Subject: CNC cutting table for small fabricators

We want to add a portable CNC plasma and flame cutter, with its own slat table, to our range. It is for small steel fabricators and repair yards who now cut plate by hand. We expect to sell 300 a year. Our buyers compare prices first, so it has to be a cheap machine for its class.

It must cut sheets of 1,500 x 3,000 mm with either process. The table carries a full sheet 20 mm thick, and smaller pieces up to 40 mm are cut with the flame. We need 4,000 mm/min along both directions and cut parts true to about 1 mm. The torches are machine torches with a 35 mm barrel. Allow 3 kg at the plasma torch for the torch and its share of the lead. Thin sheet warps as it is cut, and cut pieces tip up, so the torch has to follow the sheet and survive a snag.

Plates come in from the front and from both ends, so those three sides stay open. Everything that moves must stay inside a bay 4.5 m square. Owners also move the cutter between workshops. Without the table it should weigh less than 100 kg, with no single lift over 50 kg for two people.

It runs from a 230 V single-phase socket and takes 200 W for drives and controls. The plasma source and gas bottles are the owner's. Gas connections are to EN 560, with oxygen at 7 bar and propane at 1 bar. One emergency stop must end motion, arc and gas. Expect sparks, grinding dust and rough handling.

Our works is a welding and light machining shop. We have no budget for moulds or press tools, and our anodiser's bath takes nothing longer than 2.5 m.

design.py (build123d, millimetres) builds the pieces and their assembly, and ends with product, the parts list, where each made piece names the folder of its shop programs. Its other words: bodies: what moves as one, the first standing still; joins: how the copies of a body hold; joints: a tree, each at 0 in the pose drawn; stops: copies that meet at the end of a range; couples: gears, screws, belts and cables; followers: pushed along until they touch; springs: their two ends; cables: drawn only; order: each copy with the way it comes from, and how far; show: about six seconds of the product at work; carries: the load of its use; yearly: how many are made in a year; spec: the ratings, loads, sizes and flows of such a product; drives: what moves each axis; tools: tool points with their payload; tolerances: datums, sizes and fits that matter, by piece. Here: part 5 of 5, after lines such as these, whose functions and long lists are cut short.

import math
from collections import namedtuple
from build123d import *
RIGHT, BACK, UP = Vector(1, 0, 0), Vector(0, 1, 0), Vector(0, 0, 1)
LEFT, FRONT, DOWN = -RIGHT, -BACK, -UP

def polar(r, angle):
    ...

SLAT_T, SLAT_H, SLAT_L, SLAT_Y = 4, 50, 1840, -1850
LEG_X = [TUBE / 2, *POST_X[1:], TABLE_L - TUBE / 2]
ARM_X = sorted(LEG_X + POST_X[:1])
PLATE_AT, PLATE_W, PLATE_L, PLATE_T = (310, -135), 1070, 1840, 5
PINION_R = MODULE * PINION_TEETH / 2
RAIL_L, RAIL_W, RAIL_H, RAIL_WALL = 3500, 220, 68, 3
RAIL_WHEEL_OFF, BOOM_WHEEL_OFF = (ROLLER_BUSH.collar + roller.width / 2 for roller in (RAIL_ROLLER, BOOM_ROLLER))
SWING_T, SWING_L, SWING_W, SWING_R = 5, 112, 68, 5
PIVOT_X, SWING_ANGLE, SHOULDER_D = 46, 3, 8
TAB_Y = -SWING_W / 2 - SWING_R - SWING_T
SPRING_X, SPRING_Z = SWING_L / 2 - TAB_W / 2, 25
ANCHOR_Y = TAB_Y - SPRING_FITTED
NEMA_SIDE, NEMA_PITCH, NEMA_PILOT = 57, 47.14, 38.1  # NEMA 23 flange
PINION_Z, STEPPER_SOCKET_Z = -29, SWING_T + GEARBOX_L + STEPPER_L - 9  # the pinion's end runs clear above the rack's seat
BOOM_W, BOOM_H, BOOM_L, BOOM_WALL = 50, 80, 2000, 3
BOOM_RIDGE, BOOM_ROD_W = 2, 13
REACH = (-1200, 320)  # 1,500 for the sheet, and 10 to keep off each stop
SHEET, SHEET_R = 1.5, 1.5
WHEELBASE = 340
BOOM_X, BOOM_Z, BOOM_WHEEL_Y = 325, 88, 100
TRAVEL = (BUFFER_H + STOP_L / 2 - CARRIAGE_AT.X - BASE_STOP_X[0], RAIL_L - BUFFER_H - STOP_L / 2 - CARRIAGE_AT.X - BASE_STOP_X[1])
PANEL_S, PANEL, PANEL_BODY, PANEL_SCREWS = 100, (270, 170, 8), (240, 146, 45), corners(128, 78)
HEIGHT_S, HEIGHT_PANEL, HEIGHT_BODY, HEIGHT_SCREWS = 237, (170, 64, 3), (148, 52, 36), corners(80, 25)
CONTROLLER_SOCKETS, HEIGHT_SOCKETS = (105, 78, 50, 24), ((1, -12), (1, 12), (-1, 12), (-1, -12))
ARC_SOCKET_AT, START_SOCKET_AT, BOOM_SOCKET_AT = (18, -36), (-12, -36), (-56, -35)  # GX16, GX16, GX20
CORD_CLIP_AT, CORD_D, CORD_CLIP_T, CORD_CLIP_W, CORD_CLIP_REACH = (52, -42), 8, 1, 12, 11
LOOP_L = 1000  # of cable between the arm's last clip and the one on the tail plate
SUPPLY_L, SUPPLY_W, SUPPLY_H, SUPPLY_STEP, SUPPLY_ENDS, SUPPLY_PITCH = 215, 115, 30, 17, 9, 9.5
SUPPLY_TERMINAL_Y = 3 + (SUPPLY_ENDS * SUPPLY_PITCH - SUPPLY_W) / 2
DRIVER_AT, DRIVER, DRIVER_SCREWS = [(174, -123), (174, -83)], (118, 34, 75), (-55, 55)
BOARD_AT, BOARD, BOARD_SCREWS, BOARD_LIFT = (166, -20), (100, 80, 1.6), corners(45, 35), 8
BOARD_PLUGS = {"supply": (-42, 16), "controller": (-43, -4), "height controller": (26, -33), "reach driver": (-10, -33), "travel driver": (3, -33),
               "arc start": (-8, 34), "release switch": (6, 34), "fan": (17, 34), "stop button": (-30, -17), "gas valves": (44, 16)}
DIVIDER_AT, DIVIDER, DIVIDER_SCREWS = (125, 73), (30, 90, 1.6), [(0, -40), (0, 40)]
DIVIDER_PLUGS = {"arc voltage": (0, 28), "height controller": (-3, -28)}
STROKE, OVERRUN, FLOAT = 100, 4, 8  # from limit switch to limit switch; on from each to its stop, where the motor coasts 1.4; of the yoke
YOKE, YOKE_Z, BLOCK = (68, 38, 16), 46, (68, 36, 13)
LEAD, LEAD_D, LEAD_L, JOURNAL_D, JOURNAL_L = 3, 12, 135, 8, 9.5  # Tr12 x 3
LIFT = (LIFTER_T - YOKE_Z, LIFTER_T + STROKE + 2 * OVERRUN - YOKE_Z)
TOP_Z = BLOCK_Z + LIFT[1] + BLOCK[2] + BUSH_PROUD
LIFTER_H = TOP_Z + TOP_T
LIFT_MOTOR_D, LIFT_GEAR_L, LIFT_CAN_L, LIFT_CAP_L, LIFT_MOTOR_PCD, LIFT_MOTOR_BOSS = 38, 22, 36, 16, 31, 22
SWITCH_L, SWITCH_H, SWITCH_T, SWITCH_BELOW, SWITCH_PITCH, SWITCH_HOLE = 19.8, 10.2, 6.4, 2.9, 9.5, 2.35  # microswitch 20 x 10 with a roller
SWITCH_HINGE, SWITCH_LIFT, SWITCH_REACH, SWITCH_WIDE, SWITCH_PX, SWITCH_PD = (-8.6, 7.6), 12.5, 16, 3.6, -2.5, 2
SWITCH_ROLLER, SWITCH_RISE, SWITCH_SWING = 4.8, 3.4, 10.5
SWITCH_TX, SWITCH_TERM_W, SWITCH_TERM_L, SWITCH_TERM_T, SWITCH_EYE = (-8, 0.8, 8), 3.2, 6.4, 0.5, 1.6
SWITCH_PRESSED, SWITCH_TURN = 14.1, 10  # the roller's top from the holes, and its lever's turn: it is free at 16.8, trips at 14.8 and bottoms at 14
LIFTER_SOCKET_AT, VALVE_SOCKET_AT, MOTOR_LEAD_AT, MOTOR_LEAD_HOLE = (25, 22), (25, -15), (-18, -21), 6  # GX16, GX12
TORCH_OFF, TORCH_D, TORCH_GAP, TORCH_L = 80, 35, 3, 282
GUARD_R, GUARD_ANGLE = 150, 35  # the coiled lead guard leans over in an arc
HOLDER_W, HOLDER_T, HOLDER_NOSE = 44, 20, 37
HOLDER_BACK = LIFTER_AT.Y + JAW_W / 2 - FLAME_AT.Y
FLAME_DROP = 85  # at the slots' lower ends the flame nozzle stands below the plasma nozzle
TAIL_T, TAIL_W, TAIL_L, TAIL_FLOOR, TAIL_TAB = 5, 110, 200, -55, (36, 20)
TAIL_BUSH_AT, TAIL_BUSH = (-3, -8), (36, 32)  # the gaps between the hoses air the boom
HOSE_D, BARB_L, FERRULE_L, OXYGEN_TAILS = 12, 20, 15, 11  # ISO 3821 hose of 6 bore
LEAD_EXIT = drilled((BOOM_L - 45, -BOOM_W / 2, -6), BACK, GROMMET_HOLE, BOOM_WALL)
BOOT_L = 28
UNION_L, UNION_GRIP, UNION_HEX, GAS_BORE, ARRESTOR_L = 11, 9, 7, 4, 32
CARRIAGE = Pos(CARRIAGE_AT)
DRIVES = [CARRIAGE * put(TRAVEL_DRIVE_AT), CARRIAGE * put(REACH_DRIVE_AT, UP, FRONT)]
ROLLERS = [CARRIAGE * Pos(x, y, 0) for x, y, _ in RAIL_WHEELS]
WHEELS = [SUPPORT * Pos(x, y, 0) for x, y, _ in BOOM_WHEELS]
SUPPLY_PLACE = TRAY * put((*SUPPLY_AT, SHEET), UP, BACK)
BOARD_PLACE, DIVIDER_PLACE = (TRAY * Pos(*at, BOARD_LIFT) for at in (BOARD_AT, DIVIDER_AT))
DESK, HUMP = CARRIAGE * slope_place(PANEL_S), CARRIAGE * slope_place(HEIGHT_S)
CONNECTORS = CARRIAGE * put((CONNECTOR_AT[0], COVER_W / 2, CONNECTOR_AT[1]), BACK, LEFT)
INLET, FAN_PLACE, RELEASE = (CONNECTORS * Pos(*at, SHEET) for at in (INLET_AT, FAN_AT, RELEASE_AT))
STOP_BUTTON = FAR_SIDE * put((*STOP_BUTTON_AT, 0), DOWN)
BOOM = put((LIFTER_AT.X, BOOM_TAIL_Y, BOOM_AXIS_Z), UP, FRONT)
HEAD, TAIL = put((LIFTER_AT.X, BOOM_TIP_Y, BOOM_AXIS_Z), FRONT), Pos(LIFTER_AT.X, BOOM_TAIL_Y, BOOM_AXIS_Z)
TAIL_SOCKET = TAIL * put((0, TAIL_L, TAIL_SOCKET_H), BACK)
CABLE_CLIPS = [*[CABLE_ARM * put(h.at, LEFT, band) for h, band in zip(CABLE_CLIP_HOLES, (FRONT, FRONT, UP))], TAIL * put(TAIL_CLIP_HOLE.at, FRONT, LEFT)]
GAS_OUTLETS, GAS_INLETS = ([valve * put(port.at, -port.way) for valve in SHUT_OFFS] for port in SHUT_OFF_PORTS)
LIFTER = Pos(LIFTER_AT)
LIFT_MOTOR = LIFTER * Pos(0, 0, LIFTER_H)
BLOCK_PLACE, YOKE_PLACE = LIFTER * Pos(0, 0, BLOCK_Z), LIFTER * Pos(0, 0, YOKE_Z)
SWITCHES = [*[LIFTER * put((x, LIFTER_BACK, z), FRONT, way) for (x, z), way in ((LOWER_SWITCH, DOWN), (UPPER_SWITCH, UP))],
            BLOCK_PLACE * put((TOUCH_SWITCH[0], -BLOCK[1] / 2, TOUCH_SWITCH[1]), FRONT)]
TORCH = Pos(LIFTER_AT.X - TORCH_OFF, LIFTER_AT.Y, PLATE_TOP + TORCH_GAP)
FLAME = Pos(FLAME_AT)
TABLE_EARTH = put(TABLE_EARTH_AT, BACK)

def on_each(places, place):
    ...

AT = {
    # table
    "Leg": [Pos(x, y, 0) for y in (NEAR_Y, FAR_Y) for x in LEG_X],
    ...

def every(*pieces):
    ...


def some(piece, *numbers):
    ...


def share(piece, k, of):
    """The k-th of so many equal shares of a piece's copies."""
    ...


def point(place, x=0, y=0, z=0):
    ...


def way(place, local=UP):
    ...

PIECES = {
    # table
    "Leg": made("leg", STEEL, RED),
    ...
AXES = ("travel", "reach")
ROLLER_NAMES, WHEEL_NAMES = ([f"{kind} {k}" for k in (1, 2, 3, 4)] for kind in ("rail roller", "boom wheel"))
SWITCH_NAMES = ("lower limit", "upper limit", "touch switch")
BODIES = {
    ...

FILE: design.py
    "carriage": [*every("Base", "Boom support", "Support dowel", "Support screw", "Motor shelf", "Shelf screw", "Roller inner ring", "Boom roller inner ring", "Roller stud", "Roller bush",
                        "Roller eccentric", "Roller nut", "Shoulder screw", "Swing shim", "Spring anchor", "Anchor screw", "Mesh bolt", "Mesh nut", "Mesh spring", "Lid", "Lid nut", "Lid screw",
                        "Hatch", "Hatch nut", "Hatch screw", "Contact washer", "Tray", "Tray standoff", "Tray screw", "Power supply", "Terminal cover", "Supply screw", "Stepper driver",
                        "Driver nut", "Driver screw", "Board standoff", "Relay board", "Divider board", "Board screw", "Cover front", "Cover deck", "Near side", "Far side", "Hump side",
                        "Button side", "Motor cap", "Wiper", "Cover screw", "Controller", "Controller keypad", "Controller screen", "Controller nut", "Controller screw", "Height controller",
                        "Height keypad", "Height screen", "Height controller nut", "Height controller screw", "Stop button", "Stop button head", "Stop button nut", "Connector plate",
                        "Connector plate nut", "Connector plate screw", "Mains inlet", "Mains rocker", "Inlet screw", "Inlet nut", "Cord clip", "Cord clip nut", "Cord clip screw",
                        "Fan frame", "Fan rotor", "Filter holder", "Filter mat", "Fan screw", "Fan nut", "Arc voltage socket", "Arc start socket", "Socket nut", "Boom socket",
                        "Release switch", "Release lever", "Release switch nut", "Earth stud", "Earth tag", "Earth washer", "Earth nut", "Cable arm", "Cable arm screw, thread lock"),
                 "Boom socket nut-1", "Boom plug-1", *share("Stop block", 0, 2), *share("Stop screw", 0, 2), *some("Cable clip", 1, 2, 3), *some("Cable clip screw, thread lock", 1, 2, 3)],
    **{name: [f"Roller outer ring-{k + 1}"] for k, name in enumerate(ROLLER_NAMES)},
    **{name: [f"Boom roller outer ring-{k + 1}"] for k, name in enumerate(WHEEL_NAMES)},
    **{f"{axis} swing": [c for piece in ("Swing plate", "Drive gearbox", "Drive stepper", "Gearbox screw") for c in share(piece, k, 2)] for k, axis in enumerate(AXES)},
    **{f"{axis} pinion": [f"{piece}-{k + 1}" for piece in ("Pinion", "Drive shaft", "Pinion key", "Pinion set screw")] for k, axis in enumerate(AXES)},
    "boom": [*every("Boom", "Boom rod", "Boom rack", "Boom rack screw", "Boom rack nut", "Grommet", "Tail plate", "Tail screw", "Tail bush", "Shut-off valve", "Shut-off coil", "Shut-off screw",
                    "Fuel union", "Oxygen union", "Fuel fitting", "Oxygen fitting", "Lead coupling", "Tail socket", "Limit diode", "Head plate", "Head screw", "Lifter back", "Lifter bolt",
                    "Lifter bottom", "Lifter top", "Lifter plate screw", "Lifter rod", "Tube bush", "Bearing outer ring", "Bearing retainer", "Motor grommet", "Lift gearbox", "Lift motor can",
                    "Lift motor cap", "Lift motor screw", "Lifter socket", "Lifter plug", "Valve socket", "Valve plug", "Lifter cover", "Lifter cover screw"),
             *share("Hose clamp", 1, 2), "Cable clip-4", "Cable clip screw, thread lock-4",
             "Boom socket nut-2", "Boom plug-2", *share("Stop block", 1, 2), *share("Stop screw", 1, 2), *some("Switch case", 1, 2), *some("Switch terminals", 1, 2), *some("Switch screw", 1, 2, 3, 4)],
    "lift screw": every("Lead screw", "Coupling", "Coupling pin", "Bearing inner ring", "Circlip", "Lift shaft", "Lift key"),
    "lift block": [*every("Lifter block", "Lead nut", "Lead nut screw"), *share("Rod bush", 0, 2), "Switch case-3", "Switch terminals-3", *some("Switch screw", 5, 6)],
    "torch": [*every("Lifter yoke", "Hanger screw", "Trip flag", "Flag screw", "Lifter tube", "Tube pin", "Torch arm", "Arm pinch screw", "Torch jaw", "Jaw screw",
                     "Torch nozzle", "Torch head", "Torch barrel", "Torch lead guard", "Flame bracket", "Bracket screw, thread lock"), *share("Rod bush", 1, 2)],
    "flame torch": [*every("Flame holder", "Holder washer", "Holder screw", "Holder pinch screw", "Flame shield", "Shield screw", "Flame torch", "Flame nozzle", "Flame knob",
                           "Oxygen valve", "Valve coil", "Fuel arrestor", "Oxygen arrestor"), *share("Hose clamp", 0, 2)],
    **{name: [f"Switch lever-{k + 1}"] for k, name in enumerate(SWITCH_NAMES)},
}


def joined(how, firsts, seconds):
    """Joins copies pair by pair; a single second copy takes all the firsts."""
    return [[a, seconds[k % len(seconds)], how] for k, a in enumerate(firsts)]


NEAR_LEGS, FAR_LEGS = share("Leg", 0, 2), share("Leg", 1, 2)
LEG_ARMS = [f"Rail arm-{ARM_X.index(x) + 1}" for x in LEG_X]
SLATS_UNDER_PLATE = [slat for slat, place in zip(every("Slat"), AT["Slat"]) if PLATE_AT[0] < place.position.X < PLATE_AT[0] + PLATE_W]
JOINS = [
    # the table is MIG welded
    *joined("weld", NEAR_LEGS, ["Long beam-1"]), *joined("weld", FAR_LEGS, ["Long beam-2"]),
    *[pair for beam in every("Long beam") for pair in joined("weld", some("Cross beam", 1, 2), [beam])],
    *[pair for legs in (NEAR_LEGS, FAR_LEGS) for pair in joined("weld", some("Cross beam", 3, 4, 5), legs[1:]) + joined("weld", every("End brace"), [legs[0], legs[-1]])],
    *joined("weld", every("Cross beam"), ["Middle beam-1"]),
    *[[f"Brace {bay}-{side + 1}", leg, "weld"] for side, legs in enumerate((NEAR_LEGS, FAR_LEGS)) for k, bay in enumerate("ABCD") for leg in legs[k:k + 2]],
    *joined("weld", every("Post"), ["Long beam-2"]), *joined("weld", every("Rail arm"), every("Post")),
    *[[sleeve, f"Rail arm-{k // 2 + 1}", "weld"] for k, sleeve in enumerate(every("Arm sleeve"))],
    *joined("weld", every("Strut"), FAR_LEGS), *joined("weld", every("Strut"), LEG_ARMS),
    *[pair for k, beam in enumerate(("Long beam-1", "Middle beam-1", "Long beam-2")) for pair in joined("weld", share("Slat comb", k, 3), [beam])],
    *[[slat, beam, "rests"] for slat in every("Slat") for beam in every("Long beam")],
    *[["Work plate-1", slat, "rests"] for slat in SLATS_UNDER_PLATE],
    ["Table earth stud-1", FAR_LEGS[1], "weld"], ["Arm plate-1", "Rail arm-2", "weld"],
    # the grooves' ridges are rolled down onto the rods
    *joined("crimp", every("Rail rod"), ["Rail-1"]), *joined("crimp", every("Boom rod"), ["Boom-1"]),
    *joined("press", every("Support dowel"), ["Base-1", "Boom support-1"]),
    *joined("press", every("Driver nut", "Board standoff"), ["Tray-1"]),
    # the cover's seams are TIG welded and dressed
    *[[a, b, "weld"] for a in every("Near side", "Far side") for b in every("Cover front", "Cover deck")],
    *joined("weld", every("Hump side", "Button side"), ["Cover front-1"]), *joined("weld", every("Hump side", "Button side"), every("Near side", "Far side")),
    ["Cover front-1", "Cover deck-1", "weld"], ["Motor cap-1", "Lid-1", "weld"], *joined("press", every("Hatch nut", "Lid nut"), ["Cover deck-1"]),
    *joined("glue", every("Wiper"), every("Near side", "Far side")),
    *joined("press", every("Controller nut", "Height controller nut"), ["Cover front-1"]), *joined("press", every("Connector plate nut"), ["Far side-1"]),
    *joined("press", every("Earth stud"), every("Connector plate", "Far side")), ["Cord clip nut-1", "Connector plate-1", "press"], ["Filter mat-1", "Filter holder-1", "rests"],
    ["Tail bush-1", "Tail plate-1", "press"],
    ["Tube bush-1", "Lifter bottom-1", "press"], *joined("press", share("Rod bush", 0, 2), ["Lifter block-1"]), ["Coupling pin-1", "Coupling-1", "press"],
    *joined("press", share("Rod bush", 1, 2) + every("Tube pin"), ["Lifter yoke-1"]), ["Lifter tube-1", "Lifter yoke-1", "glue"],  # with retaining compound
    *joined("solder", every("Limit diode"), every("Switch terminals")),
    ["Torch arm-1", "Lifter tube-1", "clamp"], ["Torch head-1", "Torch arm-1", "clamp"], ["Flame torch-1", "Flame holder-1", "clamp"],
    *joined("crimp", every("Hose clamp"), every("Fuel arrestor", "Oxygen arrestor", "Fuel fitting", "Oxygen fitting", "Oxygen fitting")),
]


def hinge(name, on, place, axis=UP, **more):
    return {"name": name, "type": "hinge", "on": on, "moves": name, "at": point(place), "axis": way(place, axis), **more}


def slide(name, on, moves, at, axis, travel, **more):
    return {"name": name, "type": "slide", "on": on, "moves": moves, "at": list(at), "axis": list(axis), "range": list(travel), **more}


JOINTS = [
    slide("travel", "frame", "carriage", point(CARRIAGE, WHEELBASE / 2, 0, -RAIL_WHEEL_OFF), RIGHT, TRAVEL),
    slide("reach", "carriage", "boom", point(CARRIAGE, BOOM_X + BOOM_ROD_W, 0, BOOM_Z), FRONT, REACH),
    slide("lift", "boom", "lift block", point(BLOCK_PLACE, z=BLOCK[2] / 2), UP, LIFT),  # over a plate, the touch switch ends the way down
    slide("float", "lift block", "torch", point(YOKE_PLACE, z=YOKE[2] / 2), UP, (0, FLOAT), holds_by="load"),  # the work plate pushes the torch up
    slide("flame drop", "torch", "flame torch", point(FLAME, 0, HOLDER_BACK, HOLDER_T / 2), UP, (-FLAME_DROP, 0),
          holds_by=["Flame holder-1", "Flame bracket-1"], after={"lift": LIFT[1] - OVERRUN}),  # set by hand with the lift raised: down for flame, up for plasma
    *[hinge(name, "carriage", axle * Pos(0, 0, -RAIL_WHEEL_OFF)) for name, axle in zip(ROLLER_NAMES, ROLLERS)],
    *[hinge(name, "carriage", axle * Pos(0, 0, -BOOM_WHEEL_OFF)) for name, axle in zip(WHEEL_NAMES, WHEELS)],
    *[hinge(f"{axis} swing", "carriage", drive * Pos(-PIVOT_X, 0, SWING_T / 2), DOWN, range=[0, SWING_ANGLE]) for axis, drive in zip(AXES, DRIVES)],
    *[hinge(f"{axis} pinion", f"{axis} swing", drive * Pos(0, 0, SWING_T + 10)) for axis, drive in zip(AXES, DRIVES)],
    hinge("lift screw", "boom", LIFT_MOTOR * Pos(0, 0, 5)),
    *[hinge(name, on, switch * Pos(*SWITCH_HINGE, SWITCH_T / 2), DOWN, range=[-held, SWITCH_SWING - held])
      for name, on, switch, held in zip(SWITCH_NAMES, ("boom", "boom", "lift block"), SWITCHES, (0, 0, SWITCH_TURN))],
]

STOPS = [
    *[{"joint": "travel", "at": at, "between": [f"Stop block-{k + 1}", f"Buffer-{k + 1}"]} for k, at in enumerate(TRAVEL)],
    *[{"joint": "reach", "at": at, "between": [f"Stop block-{k + 3}", "Boom support-1"]} for k, at in enumerate(REACH)],
    *[{"joint": "lift", "at": at, "between": pair} for at, pair in zip(LIFT, (["Lifter yoke-1", "Lifter bottom-1"], ["Rod bush-1", "Lifter top-1"]))],
    *[{"joint": "float", "at": at, "between": pair} for at, pair in ((0, ["Hanger screw-1", "Lifter block-1"]), (FLOAT, ["Lifter yoke-1", "Lead nut-1"]))],
    *[{"joint": "flame drop", "at": at, "between": ["Holder screw-1", "Flame bracket-1"]} for at in (-FLAME_DROP, 0)],
    *[{"joint": f"{axis} swing", "at": 0, "between": [f"Swing plate-{k + 1}", f"Mesh nut-{k + 1}"]} for k, axis in enumerate(AXES)],
]

PINION_TURN = math.degrees(1 / PINION_R)  # degrees a millimetre
COUPLES = [
    {"follows": "travel pinion", "drive": "travel", "ratio": PINION_TURN, "between": ["Pinion-1", "Rail rack-1"]},
    {"follows": "reach pinion", "drive": "reach", "ratio": -PINION_TURN, "between": ["Pinion-2", "Boom rack-1"]},
    {"follows": "lift screw", "drive": "lift", "ratio": -360 / LEAD, "between": ["Lead screw-1", "Lead nut-1"], "unit": True},
    *[{"follows": name, "drive": "travel", "between": [f"Roller outer ring-{k + 1}", f"Rail rod-{k // 2 + 1}"], "friction": True} for k, name in enumerate(ROLLER_NAMES)],
    *[{"follows": name, "drive": "reach", "between": [f"Boom roller outer ring-{k + 1}", f"Boom rod-{k // 2 + 1}"], "friction": True} for k, name in enumerate(WHEEL_NAMES)],
]


def step(names, come_from=None, travel=40, **more):
    names = [names] if isinstance(names, str) else names
    return {"put": names, **({"from": list(come_from), "travel": travel} if come_from is not None else {}), **more}


def fit(piece, travel=40, which=None, local=UP):
    """Steps that bring a piece's copies along their own axis; those that point the same way come together."""
    lots = {}
    for name, place in zip(every(piece), AT[piece]):
        if which is None or name in which:
            lots.setdefault(tuple(round(v, 4) + 0 for v in way(place, local)), []).append(name)
    return [step(names, come_from, travel) for come_from, names in lots.items()]


def group(name, steps, come_from, travel, **more):
    return [{"group": name, "steps": steps}, step("@" + name, come_from, travel, **more)]


def roller_steps(lot, piece, names, come_from):
    """The four rollers of the rail (lot 0) or of the boom (lot 1)."""
    steps = []
    for n, (name, collar, axle, nut) in enumerate(zip(names, share("Roller bush", lot, 2) + share("Roller eccentric", lot, 2), share("Roller stud", lot, 2), share("Roller nut", lot, 2)), 1):
        roller = [step([f"{piece} outer ring-{n}", f"{piece} inner ring-{n}"]), step(axle, come_from, 50)]
        steps += [step(collar, come_from, 20), *group(name, roller, come_from, 35), step(nut, -come_from, 20)]
    return steps


def drive_steps(k):
    n, mine = k + 1, lambda piece: share(piece, k, 2)
    motor = [step(f"Swing plate-{n}"), step([f"Drive gearbox-{n}", f"Drive stepper-{n}", f"Drive shaft-{n}"], UP, 50), *fit("Gearbox screw", 20, mine("Gearbox screw")),
             *fit("Pinion key", 10, mine("Pinion key"), RIGHT), step(f"Pinion-{n}", DOWN, 35), *fit("Pinion set screw", 10, mine("Pinion set screw"))]
    return [*group(f"{AXES[k]} drive", motor, UP, 45), step(mine("Swing shim"), UP, 10), step(mine("Shoulder screw"), UP, 20), step(f"Spring anchor-{n}", UP),
            step(mine("Anchor screw"), UP, 20), step(f"Mesh spring-{n}", UP, 25), *fit("Mesh bolt", 48, mine("Mesh bolt")), *fit("Mesh nut", 12, mine("Mesh nut"))]


def switch_parts(n):
    return [f"Switch {part}-{n}" for part in ("case", "lever", "terminals")]


def rack_steps(host, length, come_from, first_rod):
    return [step(f"{host} rod-1", first_rod, 15), step(f"{host} rod-2", -first_rod, 15), step(every(f"{host} rack nut"), come_from, length),
            step(f"{host} rack-1", UP, 30), step(every(f"{host} rack screw"), UP, 30)]


def earth_steps(n, *tags):
    return [step(f"Earth stud-{n}", BACK, 20), *[step(copy, FRONT, 15) for copy in (*some("Earth tag", *tags), f"Earth washer-{n}", f"Earth nut-{n}")]]


def shut_off_steps(n, gas):
    return group(f"{gas.lower()} shut-off", [step([f"Shut-off valve-{n}", f"Shut-off coil-{n}"]), *fit(f"{gas} union", 15), *fit(f"{gas} fitting", 15)], UP, 40)


TABLE_STEPS = [
    step("Long beam-2"), step(FAR_LEGS, DOWN), step(some("Cross beam", 1, 2, 3, 4, 5) + every("End brace"), FRONT), step(NEAR_LEGS, FRONT), step("Long beam-1", UP), step("Middle beam-1", UP, 60),
    step([f"Brace {bay}-1" for bay in "ABCD"], FRONT, 60), step([f"Brace {bay}-2" for bay in "ABCD"], BACK, 60),
    step(every("Post"), UP), step(every("Rail arm"), UP), step(every("Arm sleeve"), UP, 50), step("Arm plate-1", FRONT),
    step(every("Strut"), BACK + DOWN), step(every("Slat comb"), UP, 60), step("Table earth stud-1", BACK),
]
RAIL_STEPS = [step("Rail-1"), *rack_steps("Rail", RAIL_L, LEFT, FRONT), step(every("T-bolt"), LEFT, RAIL_L)]
SUPPORT_STEPS = [step("Boom support-1"), *roller_steps(1, "Boom roller", WHEEL_NAMES, LEFT), step("Motor shelf-1", LEFT), *fit("Shelf screw", 25)]
TRAY_STEPS = [step("Tray-1"), *fit("Driver nut", 10), step(every("Board standoff"), DOWN, 15), step(every("Power supply", "Terminal cover"), UP), *fit("Supply screw", 10), step(every("Stepper driver"), UP, 90),
              *fit("Driver screw", 15), step(every("Relay board", "Divider board"), UP), *fit("Board screw", 15)]
CONNECTOR_STEPS = [step("Connector plate-1"), *fit("Cord clip nut", 10), *earth_steps(1, 1, 2, 3), step(every("Mains inlet", "Mains rocker"), BACK, 55), *fit("Inlet screw", 15), *fit("Inlet nut", 15),
                   step(every("Fan frame", "Fan rotor"), FRONT), *fit("Filter holder", 15), *fit("Fan screw", 50), *fit("Fan nut", 15),
                   step(every("Arc voltage socket", "Arc start socket", "Boom socket"), BACK, 20), step([*every("Socket nut"), "Boom socket nut-1"], FRONT, 20),
                   step(every("Release switch", "Release lever"), FRONT, 35), *fit("Release switch nut", 30), *fit("Cord clip", 15), *fit("Cord clip screw", 15)]
FRONT_STEPS = [step("Cover front-1"), *fit("Controller nut", 5), *fit("Height controller nut", 5)]
COVER_STEPS = [step("Near side-1"), step("Cover deck-1", BACK), *group("cover front", FRONT_STEPS, LEFT + UP, 40), step("Far side-1", BACK), step("Hump side-1", FRONT), step("Button side-1", BACK),
               *fit("Connector plate nut", 10), *fit("Hatch nut", 10), *fit("Lid nut", 10), *earth_steps(2, 4), step("Wiper-1", BACK, 20), step("Wiper-2", FRONT, 20),
               step(every("Stop button", "Stop button head"), BACK, 55), step("Stop button nut-1", path=[list(FRONT * 50), list(DOWN * 250 + LEFT * 70)])]
# The cover goes on empty. Mains, earth and the boards' plugs are connected through the desk's opening; the controller closes it, and takes its plugs through the deck.
PANEL_STEPS = [*group("connector plate", CONNECTOR_STEPS, BACK, 60), *fit("Connector plate screw", 15), step("Filter mat-1", UP, 70),
               step(every("Height controller", "Height keypad", "Height screen"), way(HUMP), 50), *fit("Height controller screw", 20),
               step(every("Controller", "Controller keypad", "Controller screen"), way(DESK), 60), *fit("Controller screw", 20)]
CARRIAGE_STEPS = [step("Base-1"), *roller_steps(0, "Roller", ROLLER_NAMES, DOWN), step(share("Stop block", 0, 2), DOWN), *fit("Stop screw", 20, share("Stop screw", 0, 2)),
                  *fit("Tray standoff", 15), *group("tray", TRAY_STEPS, UP, 110), *fit("Tray screw", 15),
                  step(every("Support dowel"), UP, 15), *group("boom support", SUPPORT_STEPS, UP, 40), *fit("Support screw", 25), *drive_steps(1)]
SWUNG_BACK = {copy: list(LEFT * polar(PIVOT_X, SWING_ANGLE)[1]) for copy in BODIES["reach pinion"]}
# Hoses, lead and cable are drawn through the boom before the tail plate goes on, and are made off outside it.
BOOM_STEPS = [step("Boom-1"), *rack_steps("Boom", BOOM_L, BACK, DOWN), *fit("Grommet", 15, local=DOWN)]
TAIL_STEPS = [step("Tail plate-1", BACK), *fit("Tail screw", 25), *fit("Tail bush", 15), *fit("Tail socket", 35), step("Boom socket nut-2", FRONT, 30), *fit("Lead coupling"),
              *shut_off_steps(1, "Fuel"), *shut_off_steps(2, "Oxygen"), *fit("Shut-off screw", 15), *fit("Hose clamp", 25, share("Hose clamp", 1, 2))]
YOKE_STEPS = [step("Lifter yoke-1"), step(share("Rod bush", 1, 2), UP, 25), step("Lifter tube-1", DOWN, 25), *fit("Tube pin", 20)]
BLOCK_STEPS = [step("Lifter block-1"), step(share("Rod bush", 0, 2), UP, 25), step(every("Lead nut", "Lead screw"), DOWN, 100), *fit("Lead nut screw", 15),
               step(switch_parts(3), FRONT, 20), *fit("Switch screw", 15, some("Switch screw", 5, 6)),
               *group("lifter yoke", YOKE_STEPS, DOWN, 50), *fit("Hanger screw"), step("Trip flag-1", FRONT, 15), *fit("Flag screw", 15)]
COUPLING_STEPS = [step("Coupling-1"), step(every("Bearing outer ring", "Bearing inner ring"), UP, 15), step("Circlip-1", UP, 10)]
GEAR_MOTOR_STEPS = [step(every("Lift gearbox", "Lift motor can", "Lift motor cap", "Lift shaft")), step("Lift key-1", RIGHT, 10)]
MOTOR_STEPS = [step("Lifter top-1"), *group("coupling", COUPLING_STEPS, DOWN, 20), step("Bearing retainer-1", DOWN, 20), *group("gear motor", GEAR_MOTOR_STEPS, UP, 30),
               *fit("Lift motor screw", 25), *fit("Motor grommet", 20), *fit("Lifter socket", 20), *fit("Valve socket", 20)]
BACK_STEPS = [step("Lifter back-1"), *[step(switch_parts(n), FRONT, 20) for n in (1, 2)], *fit("Limit diode", 10), *fit("Switch screw", 15, some("Switch screw", 1, 2, 3, 4))]
LIFTER_STEPS = [step("Lifter bottom-1"), *fit("Tube bush", 15), *fit("Lifter rod", 15), *group("lifter block", BLOCK_STEPS, UP, 130), *group("lift motor", MOTOR_STEPS, UP, 40),
                *fit("Coupling pin", 30), *group("lifter back", BACK_STEPS, BACK, 30), *fit("Lifter plate screw", 20),
                step("Lifter cover-1", FRONT, 70), *fit("Lifter cover screw", 10), step("Torch arm-1", DOWN, 30), *fit("Arm pinch screw")]
FLAME_STEPS = [step(every("Flame torch", "Flame nozzle", "Flame knob")), step(every("Oxygen valve", "Valve coil"), RIGHT, 15), *fit("Fuel arrestor", 15), *fit("Oxygen arrestor", 15)]
HOLDER_STEPS = [step("Flame holder-1"), step("Flame shield-1", LEFT, 20), *fit("Shield screw", 15)]
# Set screws, shoulder screws, rack screws and mesh bolts go in with thread locker.
ORDER = [
    *TABLE_STEPS,
    *fit("Rail shim", 10), *group("rail", RAIL_STEPS, UP, 80), *fit("T-bolt washer", 18), *fit("Earth lug", 18), *fit("T-bolt nut", 18), *fit("Table earth nut", 18),
    *group("carriage", CARRIAGE_STEPS, LEFT, 920),
    *group("left end", [step("Left end plate-1"), *fit("Buffer", 10, ["Buffer-1"])], LEFT, 30),
    *group("right end", [step("Right end plate-1"), *fit("Buffer", 10, ["Buffer-2"])], RIGHT, 30), *fit("End plate screw", 20),
    *drive_steps(0), *group("cover", COVER_STEPS, UP, 260), *fit("Cover screw", 15), *PANEL_STEPS,
    *group("boom", BOOM_STEPS, FRONT, 750, aside=SWUNG_BACK),
    # the boom's rollers and its pinion's mesh are set now, before lid and hatch go on
    *group("lid", [step("Lid-1"), step("Motor cap-1", UP)], UP, 80), step("Hatch-1", RIGHT), *fit("Contact washer", 10), *fit("Lid screw", 15), *fit("Hatch screw", 15), *TAIL_STEPS,
    step(share("Stop block", 1, 2), RIGHT), *fit("Stop screw", 20, share("Stop screw", 1, 2)), step("Head plate-1", FRONT), *fit("Head screw", 25),
    *group("lifter", LIFTER_STEPS, LEFT, 90), *fit("Lifter bolt", 15), step("Flame bracket-1", BACK, 30), *fit("Bracket screw, thread lock", 20),
    *group("flame holder", HOLDER_STEPS, FRONT, 70), *fit("Holder washer", 10), *fit("Holder screw", 25),
    *group("flame torch", FLAME_STEPS, UP, 130), *fit("Holder pinch screw"),
    step(every("Torch nozzle", "Torch head", "Torch barrel", "Torch lead guard"), LEFT), step("Torch jaw-1", LEFT), *fit("Jaw screw", 30),
    *fit("Hose clamp", 25, share("Hose clamp", 0, 2)), *fit("Lifter plug", 15), *fit("Valve plug", 15), *fit("Boom plug", 15),
    step("Cable arm-1", DOWN, 30), *fit("Cable arm screw, thread lock", 15), *fit("Cable clip", 15), *fit("Cable clip screw, thread lock", 15),
    step(every("Slat"), FRONT, SLAT_L + 50), step("Work plate-1", FRONT, 1900),
]

# ---------------------------------------------------------------- cables
BEND = 3.4  # the usual radius of a bend, in diameters


def via(body, place, *points):
    """Corners of a cable's way, in a place's frame; a fourth number gives that bend a radius of its own."""
    return [(body, (place * Pos(*p[:3])).position, p[3:]) for p in points]


def cable(d, finish, *stretches):
    way_points = [corner for stretch in stretches for corner in stretch]
    ways = [(b[1] - a[1]).normalized() for a, b in zip(way_points, way_points[1:])]
    through = [(*way_points[0][:2], ways[0])]
    for (body, at, own), before, after in zip(way_points[1:], ways, ways[1:]):
        r, half = own[0] if own else BEND * d, math.radians(before.get_angle(after)) / 2
        if half > math.pi / 8:
            middle = [(body, at + (after - before).normalized() * r * (1 / math.cos(half) - 1), (before + after).normalized())]
        else:
            middle = []
        through += [(body, at - before * r * math.tan(half), before), *middle, (body, at + after * r * math.tan(half), after)]
    through.append((*way_points[-1][:2], ways[-1]))
    return {"d": d, "finish": finish, "through": [[body, list(at), list(heading)] for body, at, heading in through]}


IN_CLIPS = on_each(CABLE_CLIPS, Pos(CORD_CLIP_REACH, 0, CORD_D / 2 + CORD_CLIP_T))  # y runs along the cable, toward the loop
RUN_ABOVE_LOOP = IN_CLIPS[0].position.Z - IN_CLIPS[2].position.Z


def looped(d, finish, on_carriage, on_boom):
    """Two fixed stretches, and between their last clips a free loop: two upright legs and a half circle."""
    a, b = ((clip * Pos(0, CORD_CLIP_W / 2, 0)).position for clip in IN_CLIPS[-2:])
    span = Vector(b.X - a.X, b.Y - a.Y)
    r, across = span.length / 2, span.normalized()
    foot = Vector(a.X, a.Y, (a.Z + b.Z + math.pi * r - LOOP_L) / 2)
    down, up = cable(d, finish, on_carriage, [("carriage", foot, ())]), cable(d, finish, [("boom", foot + span, ())], on_boom)
    bight = [[body, list(foot + span / 2 + (across * side + DOWN).normalized() * r), list((across + UP * side).normalized())] for body, side in (("carriage", -1), ("boom", 1))]
    return {**down, "through": down["through"] + bight + up["through"]}


def inside(*points):
    return via("carriage", CARRIAGE, *points)

def to_supply(k, out):
    """Into the k-th terminal, from so far in front of it."""
    v = SUPPLY_TERMINAL_Y + (k + 0.5 - SUPPLY_ENDS / 2) * SUPPLY_PITCH
    return via("carriage", SUPPLY_PLACE, (SUPPLY_L / 2 + out, v, 46), (SUPPLY_L / 2 + out, v, 18.8), (SUPPLY_L / 2 - 5, v, 18.8))


def to_board(plug, height, dx=0, dy=0):
    x, y = BOARD_PLUGS[plug]
    return via("carriage", BOARD_PLACE, (x + dx, y + dy, height), (x + dx, y + dy, BOARD[2]))


def to_divider(plug, height):
    return via("carriage", DIVIDER_PLACE, *[(*DIVIDER_PLUGS[plug], z) for z in (height, DIVIDER[2])])


def to_driver(k, x, height):
    return via("carriage", AT["Stepper driver"][k], (x, 5, height), (x, 5, DRIVER[2] + 9))


def from_controller(k):
    return via("carriage", DESK, *[(CONTROLLER_SOCKETS[k], 0, -PANEL_BODY[2] - out) for out in (8, 36)])


def from_height_controller(k, out):
    side, y = HEIGHT_SOCKETS[k]
    return via("carriage", HUMP, *[(side * (HEIGHT_BODY[0] / 2 + reach), y, -20) for reach in (-5, out)])


def from_socket(at, out, aside=0):
    return via("carriage", CONNECTORS, *[(at[0], at[1] + aside, SHEET - 13 - reach) for reach in (0, out)])


def from_tag(k):
    return via("carriage", AT["Earth tag"][k], (0, -14, 2.1), (0, -23.5, 2.1))


def from_inlet(x, y, out):
    return via("carriage", INLET, (x, y, -45), (x, y, -45 - out))


def in_boom(*points):
    """(from the tip, w, h)"""
    return via("boom", BOOM, *[(BOOM_L - p[0], *p[1:]) for p in points])


def at_tail(*points):
    return via("boom", TAIL, *points)


def into_boom(lane):
    """Through the tail bush and along the boom."""
    return at_tail((lane[0], 28, lane[1])) + in_boom((280, *lane))


def at_head(*points, body="boom"):
    return via(body, LIFTER, *points)


def to_switch(k, terminal, out, body="boom"):
    x = SWITCH_TX[terminal]
    return via(body, SWITCHES[k], *[(x + math.copysign(reach, x), -7.1, SWITCH_T / 2) for reach in (out, SWITCH_TERM_T / 2)])


def from_lifter_socket(dx, dy, z):
    return at_head(*[(LIFTER_SOCKET_AT[0] + dx, LIFTER_SOCKET_AT[1] + dy, height) for height in (LIFTER_H - 13, z)])


def to_lift_motor(dx):
    x, y = MOTOR_LEAD_AT[0] + dx, MOTOR_LEAD_AT[1]
    cap = LIFTER_H + LIFT_GEAR_L + LIFT_CAN_L + 5 - 2 * dx
    return at_head((x, y, TOP_Z - 11 - dx), (x, y, cap), tuple(Vector(x, y).normalized() * (LIFT_MOTOR_D / 2 + 1) + UP * cap))


def to_tail(k, out, body="boom"):
    """Onto the hose tail in the k-th ferrule, from so far beyond its end."""
    return via(body, AT["Hose clamp"][k], (0, 0, BARB_L + out), (0, 0, 2))


GREY, BLACK, RED_WIRE, BLUE_WIRE, EARTH_WIRE = "grey plastic", "black rubber", "red plastic", "blue plastic", "green plastic"
RED_HOSE, BLUE_HOSE = "#8c2238 rubber", "#1d5578 rubber"
GUARD_KNEE = TORCH * Pos(0, 0, TORCH_L + GUARD_R * math.tan(math.radians(GUARD_ANGLE / 2)))
CABLE_LANE, LEAD_LANE, FUEL_LANE, PREHEAT_LANE, CUTTING_LANE = (tuple(a + b for a, b in zip(TAIL_BUSH_AT, polar(9.8, angle))) for angle in (45, 110, 187, 264, 341))

# Supply rails
#   230 V AC, 1 A   inlet with two-pole switch, 4 A fuse and filter -> power supply; 1.5 mm2. Earth: inlet -> stud -> power supply, and on to the cover's own stud.
#                   Rail and table have a stud of their own for the shop's earth, and a 10 mm2 strap between them.
#   24 V, 8.8 A     power supply -> relay board; 1.5 mm2. Through a 3 A fuse it feeds the controller (0.6 A) and the fan (0.1 A) at all times.
#   24 V, 0.8 A     from the 3 A fuse through the stop button's first contact to the coils of all four relays and to the three gas valves.
#   24 V, 6 A       drives, through a 7.5 A fuse, relay K1, the stop button's second contact and a soft start: two stepper drivers and, behind a 3 A fuse, the height controller.
# Loads and inputs
#   travel motor, 2.8 A a phase     stepper driver 2 (4.2 A), 4 x 0.75 mm2; step and direction from the controller, shielded
#   reach motor, 2.8 A a phase      stepper driver 1 (4.2 A), 4 x 0.75 mm2; step and direction from the controller, shielded
#   lift motor, 0.9 A, 3 A stalled  height controller, boom cable cores 1 and 2 (0.5 mm2), through both limit switches with their diodes
#   touch switch                    height controller, boom cable cores 3 and 4; it opens on touch, as a broken core does
#   cutting oxygen valve, 0.25 A    relay K3, boom cable cores 5 and 6, on from the lifter by a 2-pin plug
#   two shut-off valves, 0.5 A      relay K4, boom cable cores 7 and 8, which end at the tail
#   arc start and arc established   4-pin socket; the start line runs through relay K2 and the stop button's third contact, the other to the controller's input
#   arc voltage, to 300 V           2-pin socket, 50:1 divider on a board of its own, isolated input of the height controller
#   stop button                     relay board, 4 x 0.75 and 2 x 0.25 mm2 in one sleeve; it cuts the drives even if K1 has welded, ends the arc even if K2 has, and shuts off fuel and oxygen
#   release switch, fan             relay board; the switch lies in the lead of K1's coil
# The steppers have no brake or encoder. The plasma source and the gas bottles stand apart: lead and hoses end at the boom's tail.
CABLES = [
    # mains and 24 V
    cable(2.6, "brown plastic", from_inlet(8, 6, 12), inside((97, 97, 78)), to_supply(0, 14)),
    cable(2.6, BLUE_WIRE, from_inlet(0, 14, 20), inside((88, 92, 84)), to_supply(1, 14)),
    cable(2.6, EARTH_WIRE, from_inlet(-8, -2, 12), inside((143.5, 94.5, 93)), from_tag(0)[::-1]),
    cable(2.6, EARTH_WIRE, from_tag(1), inside((190.5, 128, 92), (172, 128, 44), (130, 136, 44), (100, 136, 65)), to_supply(2, 28)),
    cable(2.6, EARTH_WIRE, from_tag(2), inside((167, 118, 120.5), (135, 124, 128), (62, 124, 118.5)), from_tag(3)[::-1]),
    cable(2.6, BLACK, to_supply(5, 16)[::-1], inside((50, 60, 65)), to_board("supply", 39, dy=4)),
    cable(2.6, RED_WIRE, to_supply(6, 16)[::-1], inside((40, 56, 65)), to_board("supply", 39, dy=-4)),
    cable(5, BLACK, to_board("reach driver", 88)[::-1], inside((160, -70, 150)), to_driver(0, 16, 130)),
    cable(5, BLACK, to_board("travel driver", 97)[::-1], to_driver(1, 20, 103.5)),
    cable(6, EARTH_WIRE, via("frame", AT["Earth lug"][0], (0, -27, 3.5), (0, -60, 3.5)), via("frame", TABLE_EARTH, (60, -280, 12)), via("frame", AT["Earth lug"][1], (0, -60, 3.5), (0, -27, 3.5))),
    # controller and height controller
    cable(4.5, GREY, from_controller(0), to_driver(0, -26, 120)),
    cable(4.5, GREY, from_controller(1), to_driver(1, -26, 120)),
    cable(4.5, GREY, from_controller(2), inside((100, -50, 112), (120, -100, 165)), from_height_controller(0, 28)[::-1]),
    cable(6, GREY, from_controller(3), to_board("controller", 72)),
    cable(4.5, GREY, from_height_controller(1, 38), inside((130, -110, 170), (182, -95, 135)), to_board("height controller", 100)),
    cable(5, GREY, from_height_controller(2, 20), inside((128, 94, 165), (146, 110, 108), (200, 112, 86), (233, 112, 67)), from_socket(BOOM_SOCKET_AT, 0, 2)[:1]),
    cable(4, GREY, from_height_controller(3, 14), inside((112, 86, 175)), to_divider("height controller", 70)),
    # motors
    cable(5, BLACK, via("travel swing", DRIVES[0], *[(0, -NEMA_SIDE / 2 - out, STEPPER_SOCKET_Z) for out in (6, 30)]), inside((208, -45, 123)), to_driver(1, 34, 103.5)),
    cable(5, BLACK, via("reach swing", DRIVES[1], *[(0, -NEMA_SIDE / 2 - 3.5, z) for z in (STEPPER_SOCKET_Z - 5, 22)]), inside((192, 0, 162), (192, -80, 162)), to_driver(0, 34, 142)),
    # switches, fan and sockets
    cable(6, BLACK, via("carriage", STOP_BUTTON, (0, 8, -38), (0, 70, -38)), inside((134, 60, 132)), to_board("stop button", 100)),
    cable(4, BLACK, via("carriage", RELEASE, (-5, 0, -SHEET - 22)), to_board("release switch", 104)),
    *[cable(1.5, colour, via("carriage", AT["Fan frame"][0], (27.5, 20 + aside, 0), (27.5, 20 + aside, -12)), inside((183, 100, 124 + aside)), to_board("fan", 98 + aside, -aside))
      for colour, aside in ((RED_WIRE, 1), (BLACK, -1))],
    cable(5, GREY, from_socket(ARC_SOCKET_AT, 14), to_divider("arc voltage", 34)),
    cable(5, GREY, from_socket(START_SOCKET_AT, 22), inside((158, 102, 64)), to_board("arc start", 38)),
    cable(3.5, BLACK, from_socket(BOOM_SOCKET_AT, 14, -3), inside((262, 100, 58), (250, 0, 58)), to_board("gas valves", 32)),
    # the boom cable, 8 x 0.5 mm2 for constant flexing, is clipped along the cable arm and hangs in a loop from its tip to the tail plate
    looped(CORD_D, GREY, via("carriage", AT["Boom plug"][0], (0, 0, 32), (0, 0, 70, 80)) + via("carriage", IN_CLIPS[0], (45, -120, 0, 80), (0, -40, 0, 80))
           + via("carriage", IN_CLIPS[2], (0, -RUN_ABOVE_LOOP, 0)),
           via("boom", IN_CLIPS[3], (0, -44, 0)) + at_tail((-68, TAIL_L + 72, 4)) + via("boom", TAIL_SOCKET, (0, 0, 72), (0, 0, 32))),
    cable(6.5, GREY, via("boom", TAIL_SOCKET, (0, 0, -BOOT_L), (0, 0, -70)), into_boom(CABLE_LANE), in_boom((126, 14, 6), (89, -2, 1), (74, 50, 3)),
          at_head((28, 75, 240)), via("boom", AT["Lifter plug"][0], (0, 0, 63), (0, 0, 32))),
    *[cable(4, GREY, via("boom", TAIL_SOCKET, (side * 6, 0, -BOOT_L), (side * 6, 0, -62)), via("boom", coil, (0, -36, 28), (0, -15, 28))) for side, coil in zip((-1, 1), AT["Shut-off coil"])],
    cable(4, GREY, via("boom", AT["Valve plug"][0], (0, 0, 32), (0, 0, 52)), at_head((135, 8, 190, 150), (218, -15, 90, 60), (212, -18, -8), (178, -20, 7), (184, -14, 106), body="flame torch"),
          via("flame torch", AT["Valve coil"][0], (0, 40, 28), (0, 15, 28))),
    # in the lifter
    cable(1.5, RED_WIRE, from_lifter_socket(-1, 3.5, 161.5), to_switch(1, 2, 2.8)),
    cable(1.5, RED_WIRE, to_switch(1, 0, 114)[::-1], to_switch(0, 2, 18)),
    cable(1.5, RED_WIRE, to_switch(0, 0, 103)[::-1], at_head((-33, 10, 159.5), (-33, -22, 159.5)), to_lift_motor(-0.9)),
    cable(1.5, BLACK, from_lifter_socket(-3.5, 1.5, 158.5), at_head((-34.8, 21, 161.5), (-34.8, -24.5, 158)), to_lift_motor(0.9)),
    *[cable(1.5, BLUE_WIRE, via("lift block", SWITCHES[2], (SWITCH_TX[k], -SWITCH_BELOW - SWITCH_TERM_L, SWITCH_T / 2), (SWITCH_TX[k], -17 + 2 * k, SWITCH_T / 2)),
            via("lift block", BLOCK_PLACE, (10, -26.5, -14 + 2 * k), (x, -26.5, -3 + 2 * k), (x, y, -2)), at_head((x, y, 32), (19, y, 32), (19, y, 140)), from_lifter_socket(-2, y - 24, 152)[::-1])
      for k, x, y in ((0, 33.8, 23), (1, 32, 21))],
    *[cable(1.5, "brown plastic", from_lifter_socket(3, dy, 158.6), at_head((x, 7, 158.6), (x, -5, 158.6)), via("boom", AT["Valve socket"][0], (2, -dy, -18.4), (2, -dy, -13)))
      for x, dy in ((32.4, -1.8), (34.8, 1.8))],
    # plasma lead: air, current and pilot wire in one sheath
    cable(12, BLACK, via("boom", AT["Lead coupling"][0], (0, 0, -TAIL_T - 20), (0, 0, -70)), into_boom(LEAD_LANE), in_boom((120, -8.5, -3), (52.5, -7.5, LEAD_EXIT.at.Z, 38), (25, -57, -5, 60)),
          at_head((-205, 62, 104, 100)), at_head((-262, 35, 240, 80), body="torch"), via("torch", GUARD_KNEE * Rot(0, -GUARD_ANGLE, 0), (0, 0, 150, 58), (0, 0, 0, GUARD_R - 2)),
          via("torch", TORCH, (0, 0, TORCH_L))),
    # fuel, preheat oxygen and cutting oxygen
    cable(HOSE_D, RED_HOSE, to_tail(3, 19)[::-1], into_boom(FUEL_LANE), in_boom((161, -12, -16), (22, -14, -20, 37), (10, 73, 16, 37)),
          at_head((24, 72, 312, 37), (40, -30, 270, 70), body="flame torch"), to_tail(0, 50, "flame torch")),
    cable(HOSE_D, BLUE_HOSE, to_tail(4, 19)[::-1], into_boom(PREHEAT_LANE), in_boom((169, -4, -26), (60, 2, -17, 37), (32, 57, 13, 37)),
          at_head((44, 88, 292, 37), (54, -6, 256, 70), body="flame torch"), to_tail(1, 34, "flame torch")),
    cable(HOSE_D, BLUE_HOSE, to_tail(5, 19)[::-1], into_boom(CUTTING_LANE), in_boom((146, 7, -7), (92, 2, -10, 37), (56, 62, -2, 37)),
          at_head((60, 100, 272, 37), (76, 0, 246, 70), body="flame torch"), to_tail(2, 44, "flame torch")),
]

product = {
    "name": "Portable cantilever CNC plasma and flame cutter with slat table",
    "yearly": 300,
    "pieces": PIECES,
    "bodies": BODIES,
    "joins": JOINS,
    "joints": JOINTS,
    "stops": STOPS,
    "couples": COUPLES,
    "followers": [{"joint": name, "between": [f"Switch lever-{k + 1}", cam], "toward": -1} for k, (name, cam) in enumerate(zip(SWITCH_NAMES, ("Lifter block-1", "Lifter block-1", "Trip flag-1")))],
    "springs": [{"copy": f"Mesh spring-{k + 1}", "from": ["carriage", point(drive, SPRING_X, ANCHOR_Y, SPRING_Z)], "to": [f"{axis} swing", point(drive, SPRING_X, TAB_Y, SPRING_Z)]}
                for k, (axis, drive) in enumerate(zip(AXES, DRIVES))],
    # Half of 1.2 N m, through 5:1 at 90% onto a pinion of 10 mm radius, gives 270 N; the mesh spring, 115 N, holds the teeth in to 390 N.
    "drives": [*[{"joint": axis, "by": [f"Drive gearbox-{k + 1}", f"Drive shaft-{k + 1}"], "rated": 270, "peak": 370, "speed": 67} for k, axis in enumerate(AXES)],
               {"joint": "lift", "by": ["Lift gearbox-1", "Lift shaft-1"], "rated": 200, "peak": 400, "speed": 25}],
    "tools": [{"on": "Torch nozzle-1", "at": point(TORCH), "payload_kg": 3}],
    "carries": [{"on": every("Slat"), "newtons": 7000}],  # a plate of 1,500 x 3,000 x 20
    "tolerances": {"together": [["Base", "Boom support"]]},  # the bare plates are screwed together to ream the dowel holes, and stay a pair
    "cables": CABLES,
    "order": ORDER,
    "show": [{"move": {"lift": 60}, "seconds": 0.4}, {"move": {"travel": 450, "reach": -900}, "seconds": 1.2}, {"move": {"lift": 0}, "seconds": 0.4},
             {"move": {"travel": 580}, "seconds": 0.5}, {"move": {"reach": -600}, "seconds": 0.7}, {"move": {"travel": 450}, "seconds": 0.5}, {"move": {"reach": -900}, "seconds": 0.7},
             {"move": {"lift": 60}, "seconds": 0.4}, {"move": {"travel": 1900, "reach": 200}, "seconds": 1.6}],
    "spec": {"grams": 270000, "volts": 230, "watts": 200,
             "flows": [{"of": "oxygen", "bar": 7, "in": point(GAS_INLETS[1], z=UNION_L), "out": point(AT["Hose clamp"][5], z=BARB_L - 2), "bore": 3},
                       {"of": "propane", "bar": 1, "in": point(GAS_INLETS[0], z=UNION_L), "out": point(AT["Hose clamp"][3], z=BARB_L - 2), "bore": 3}]},
}
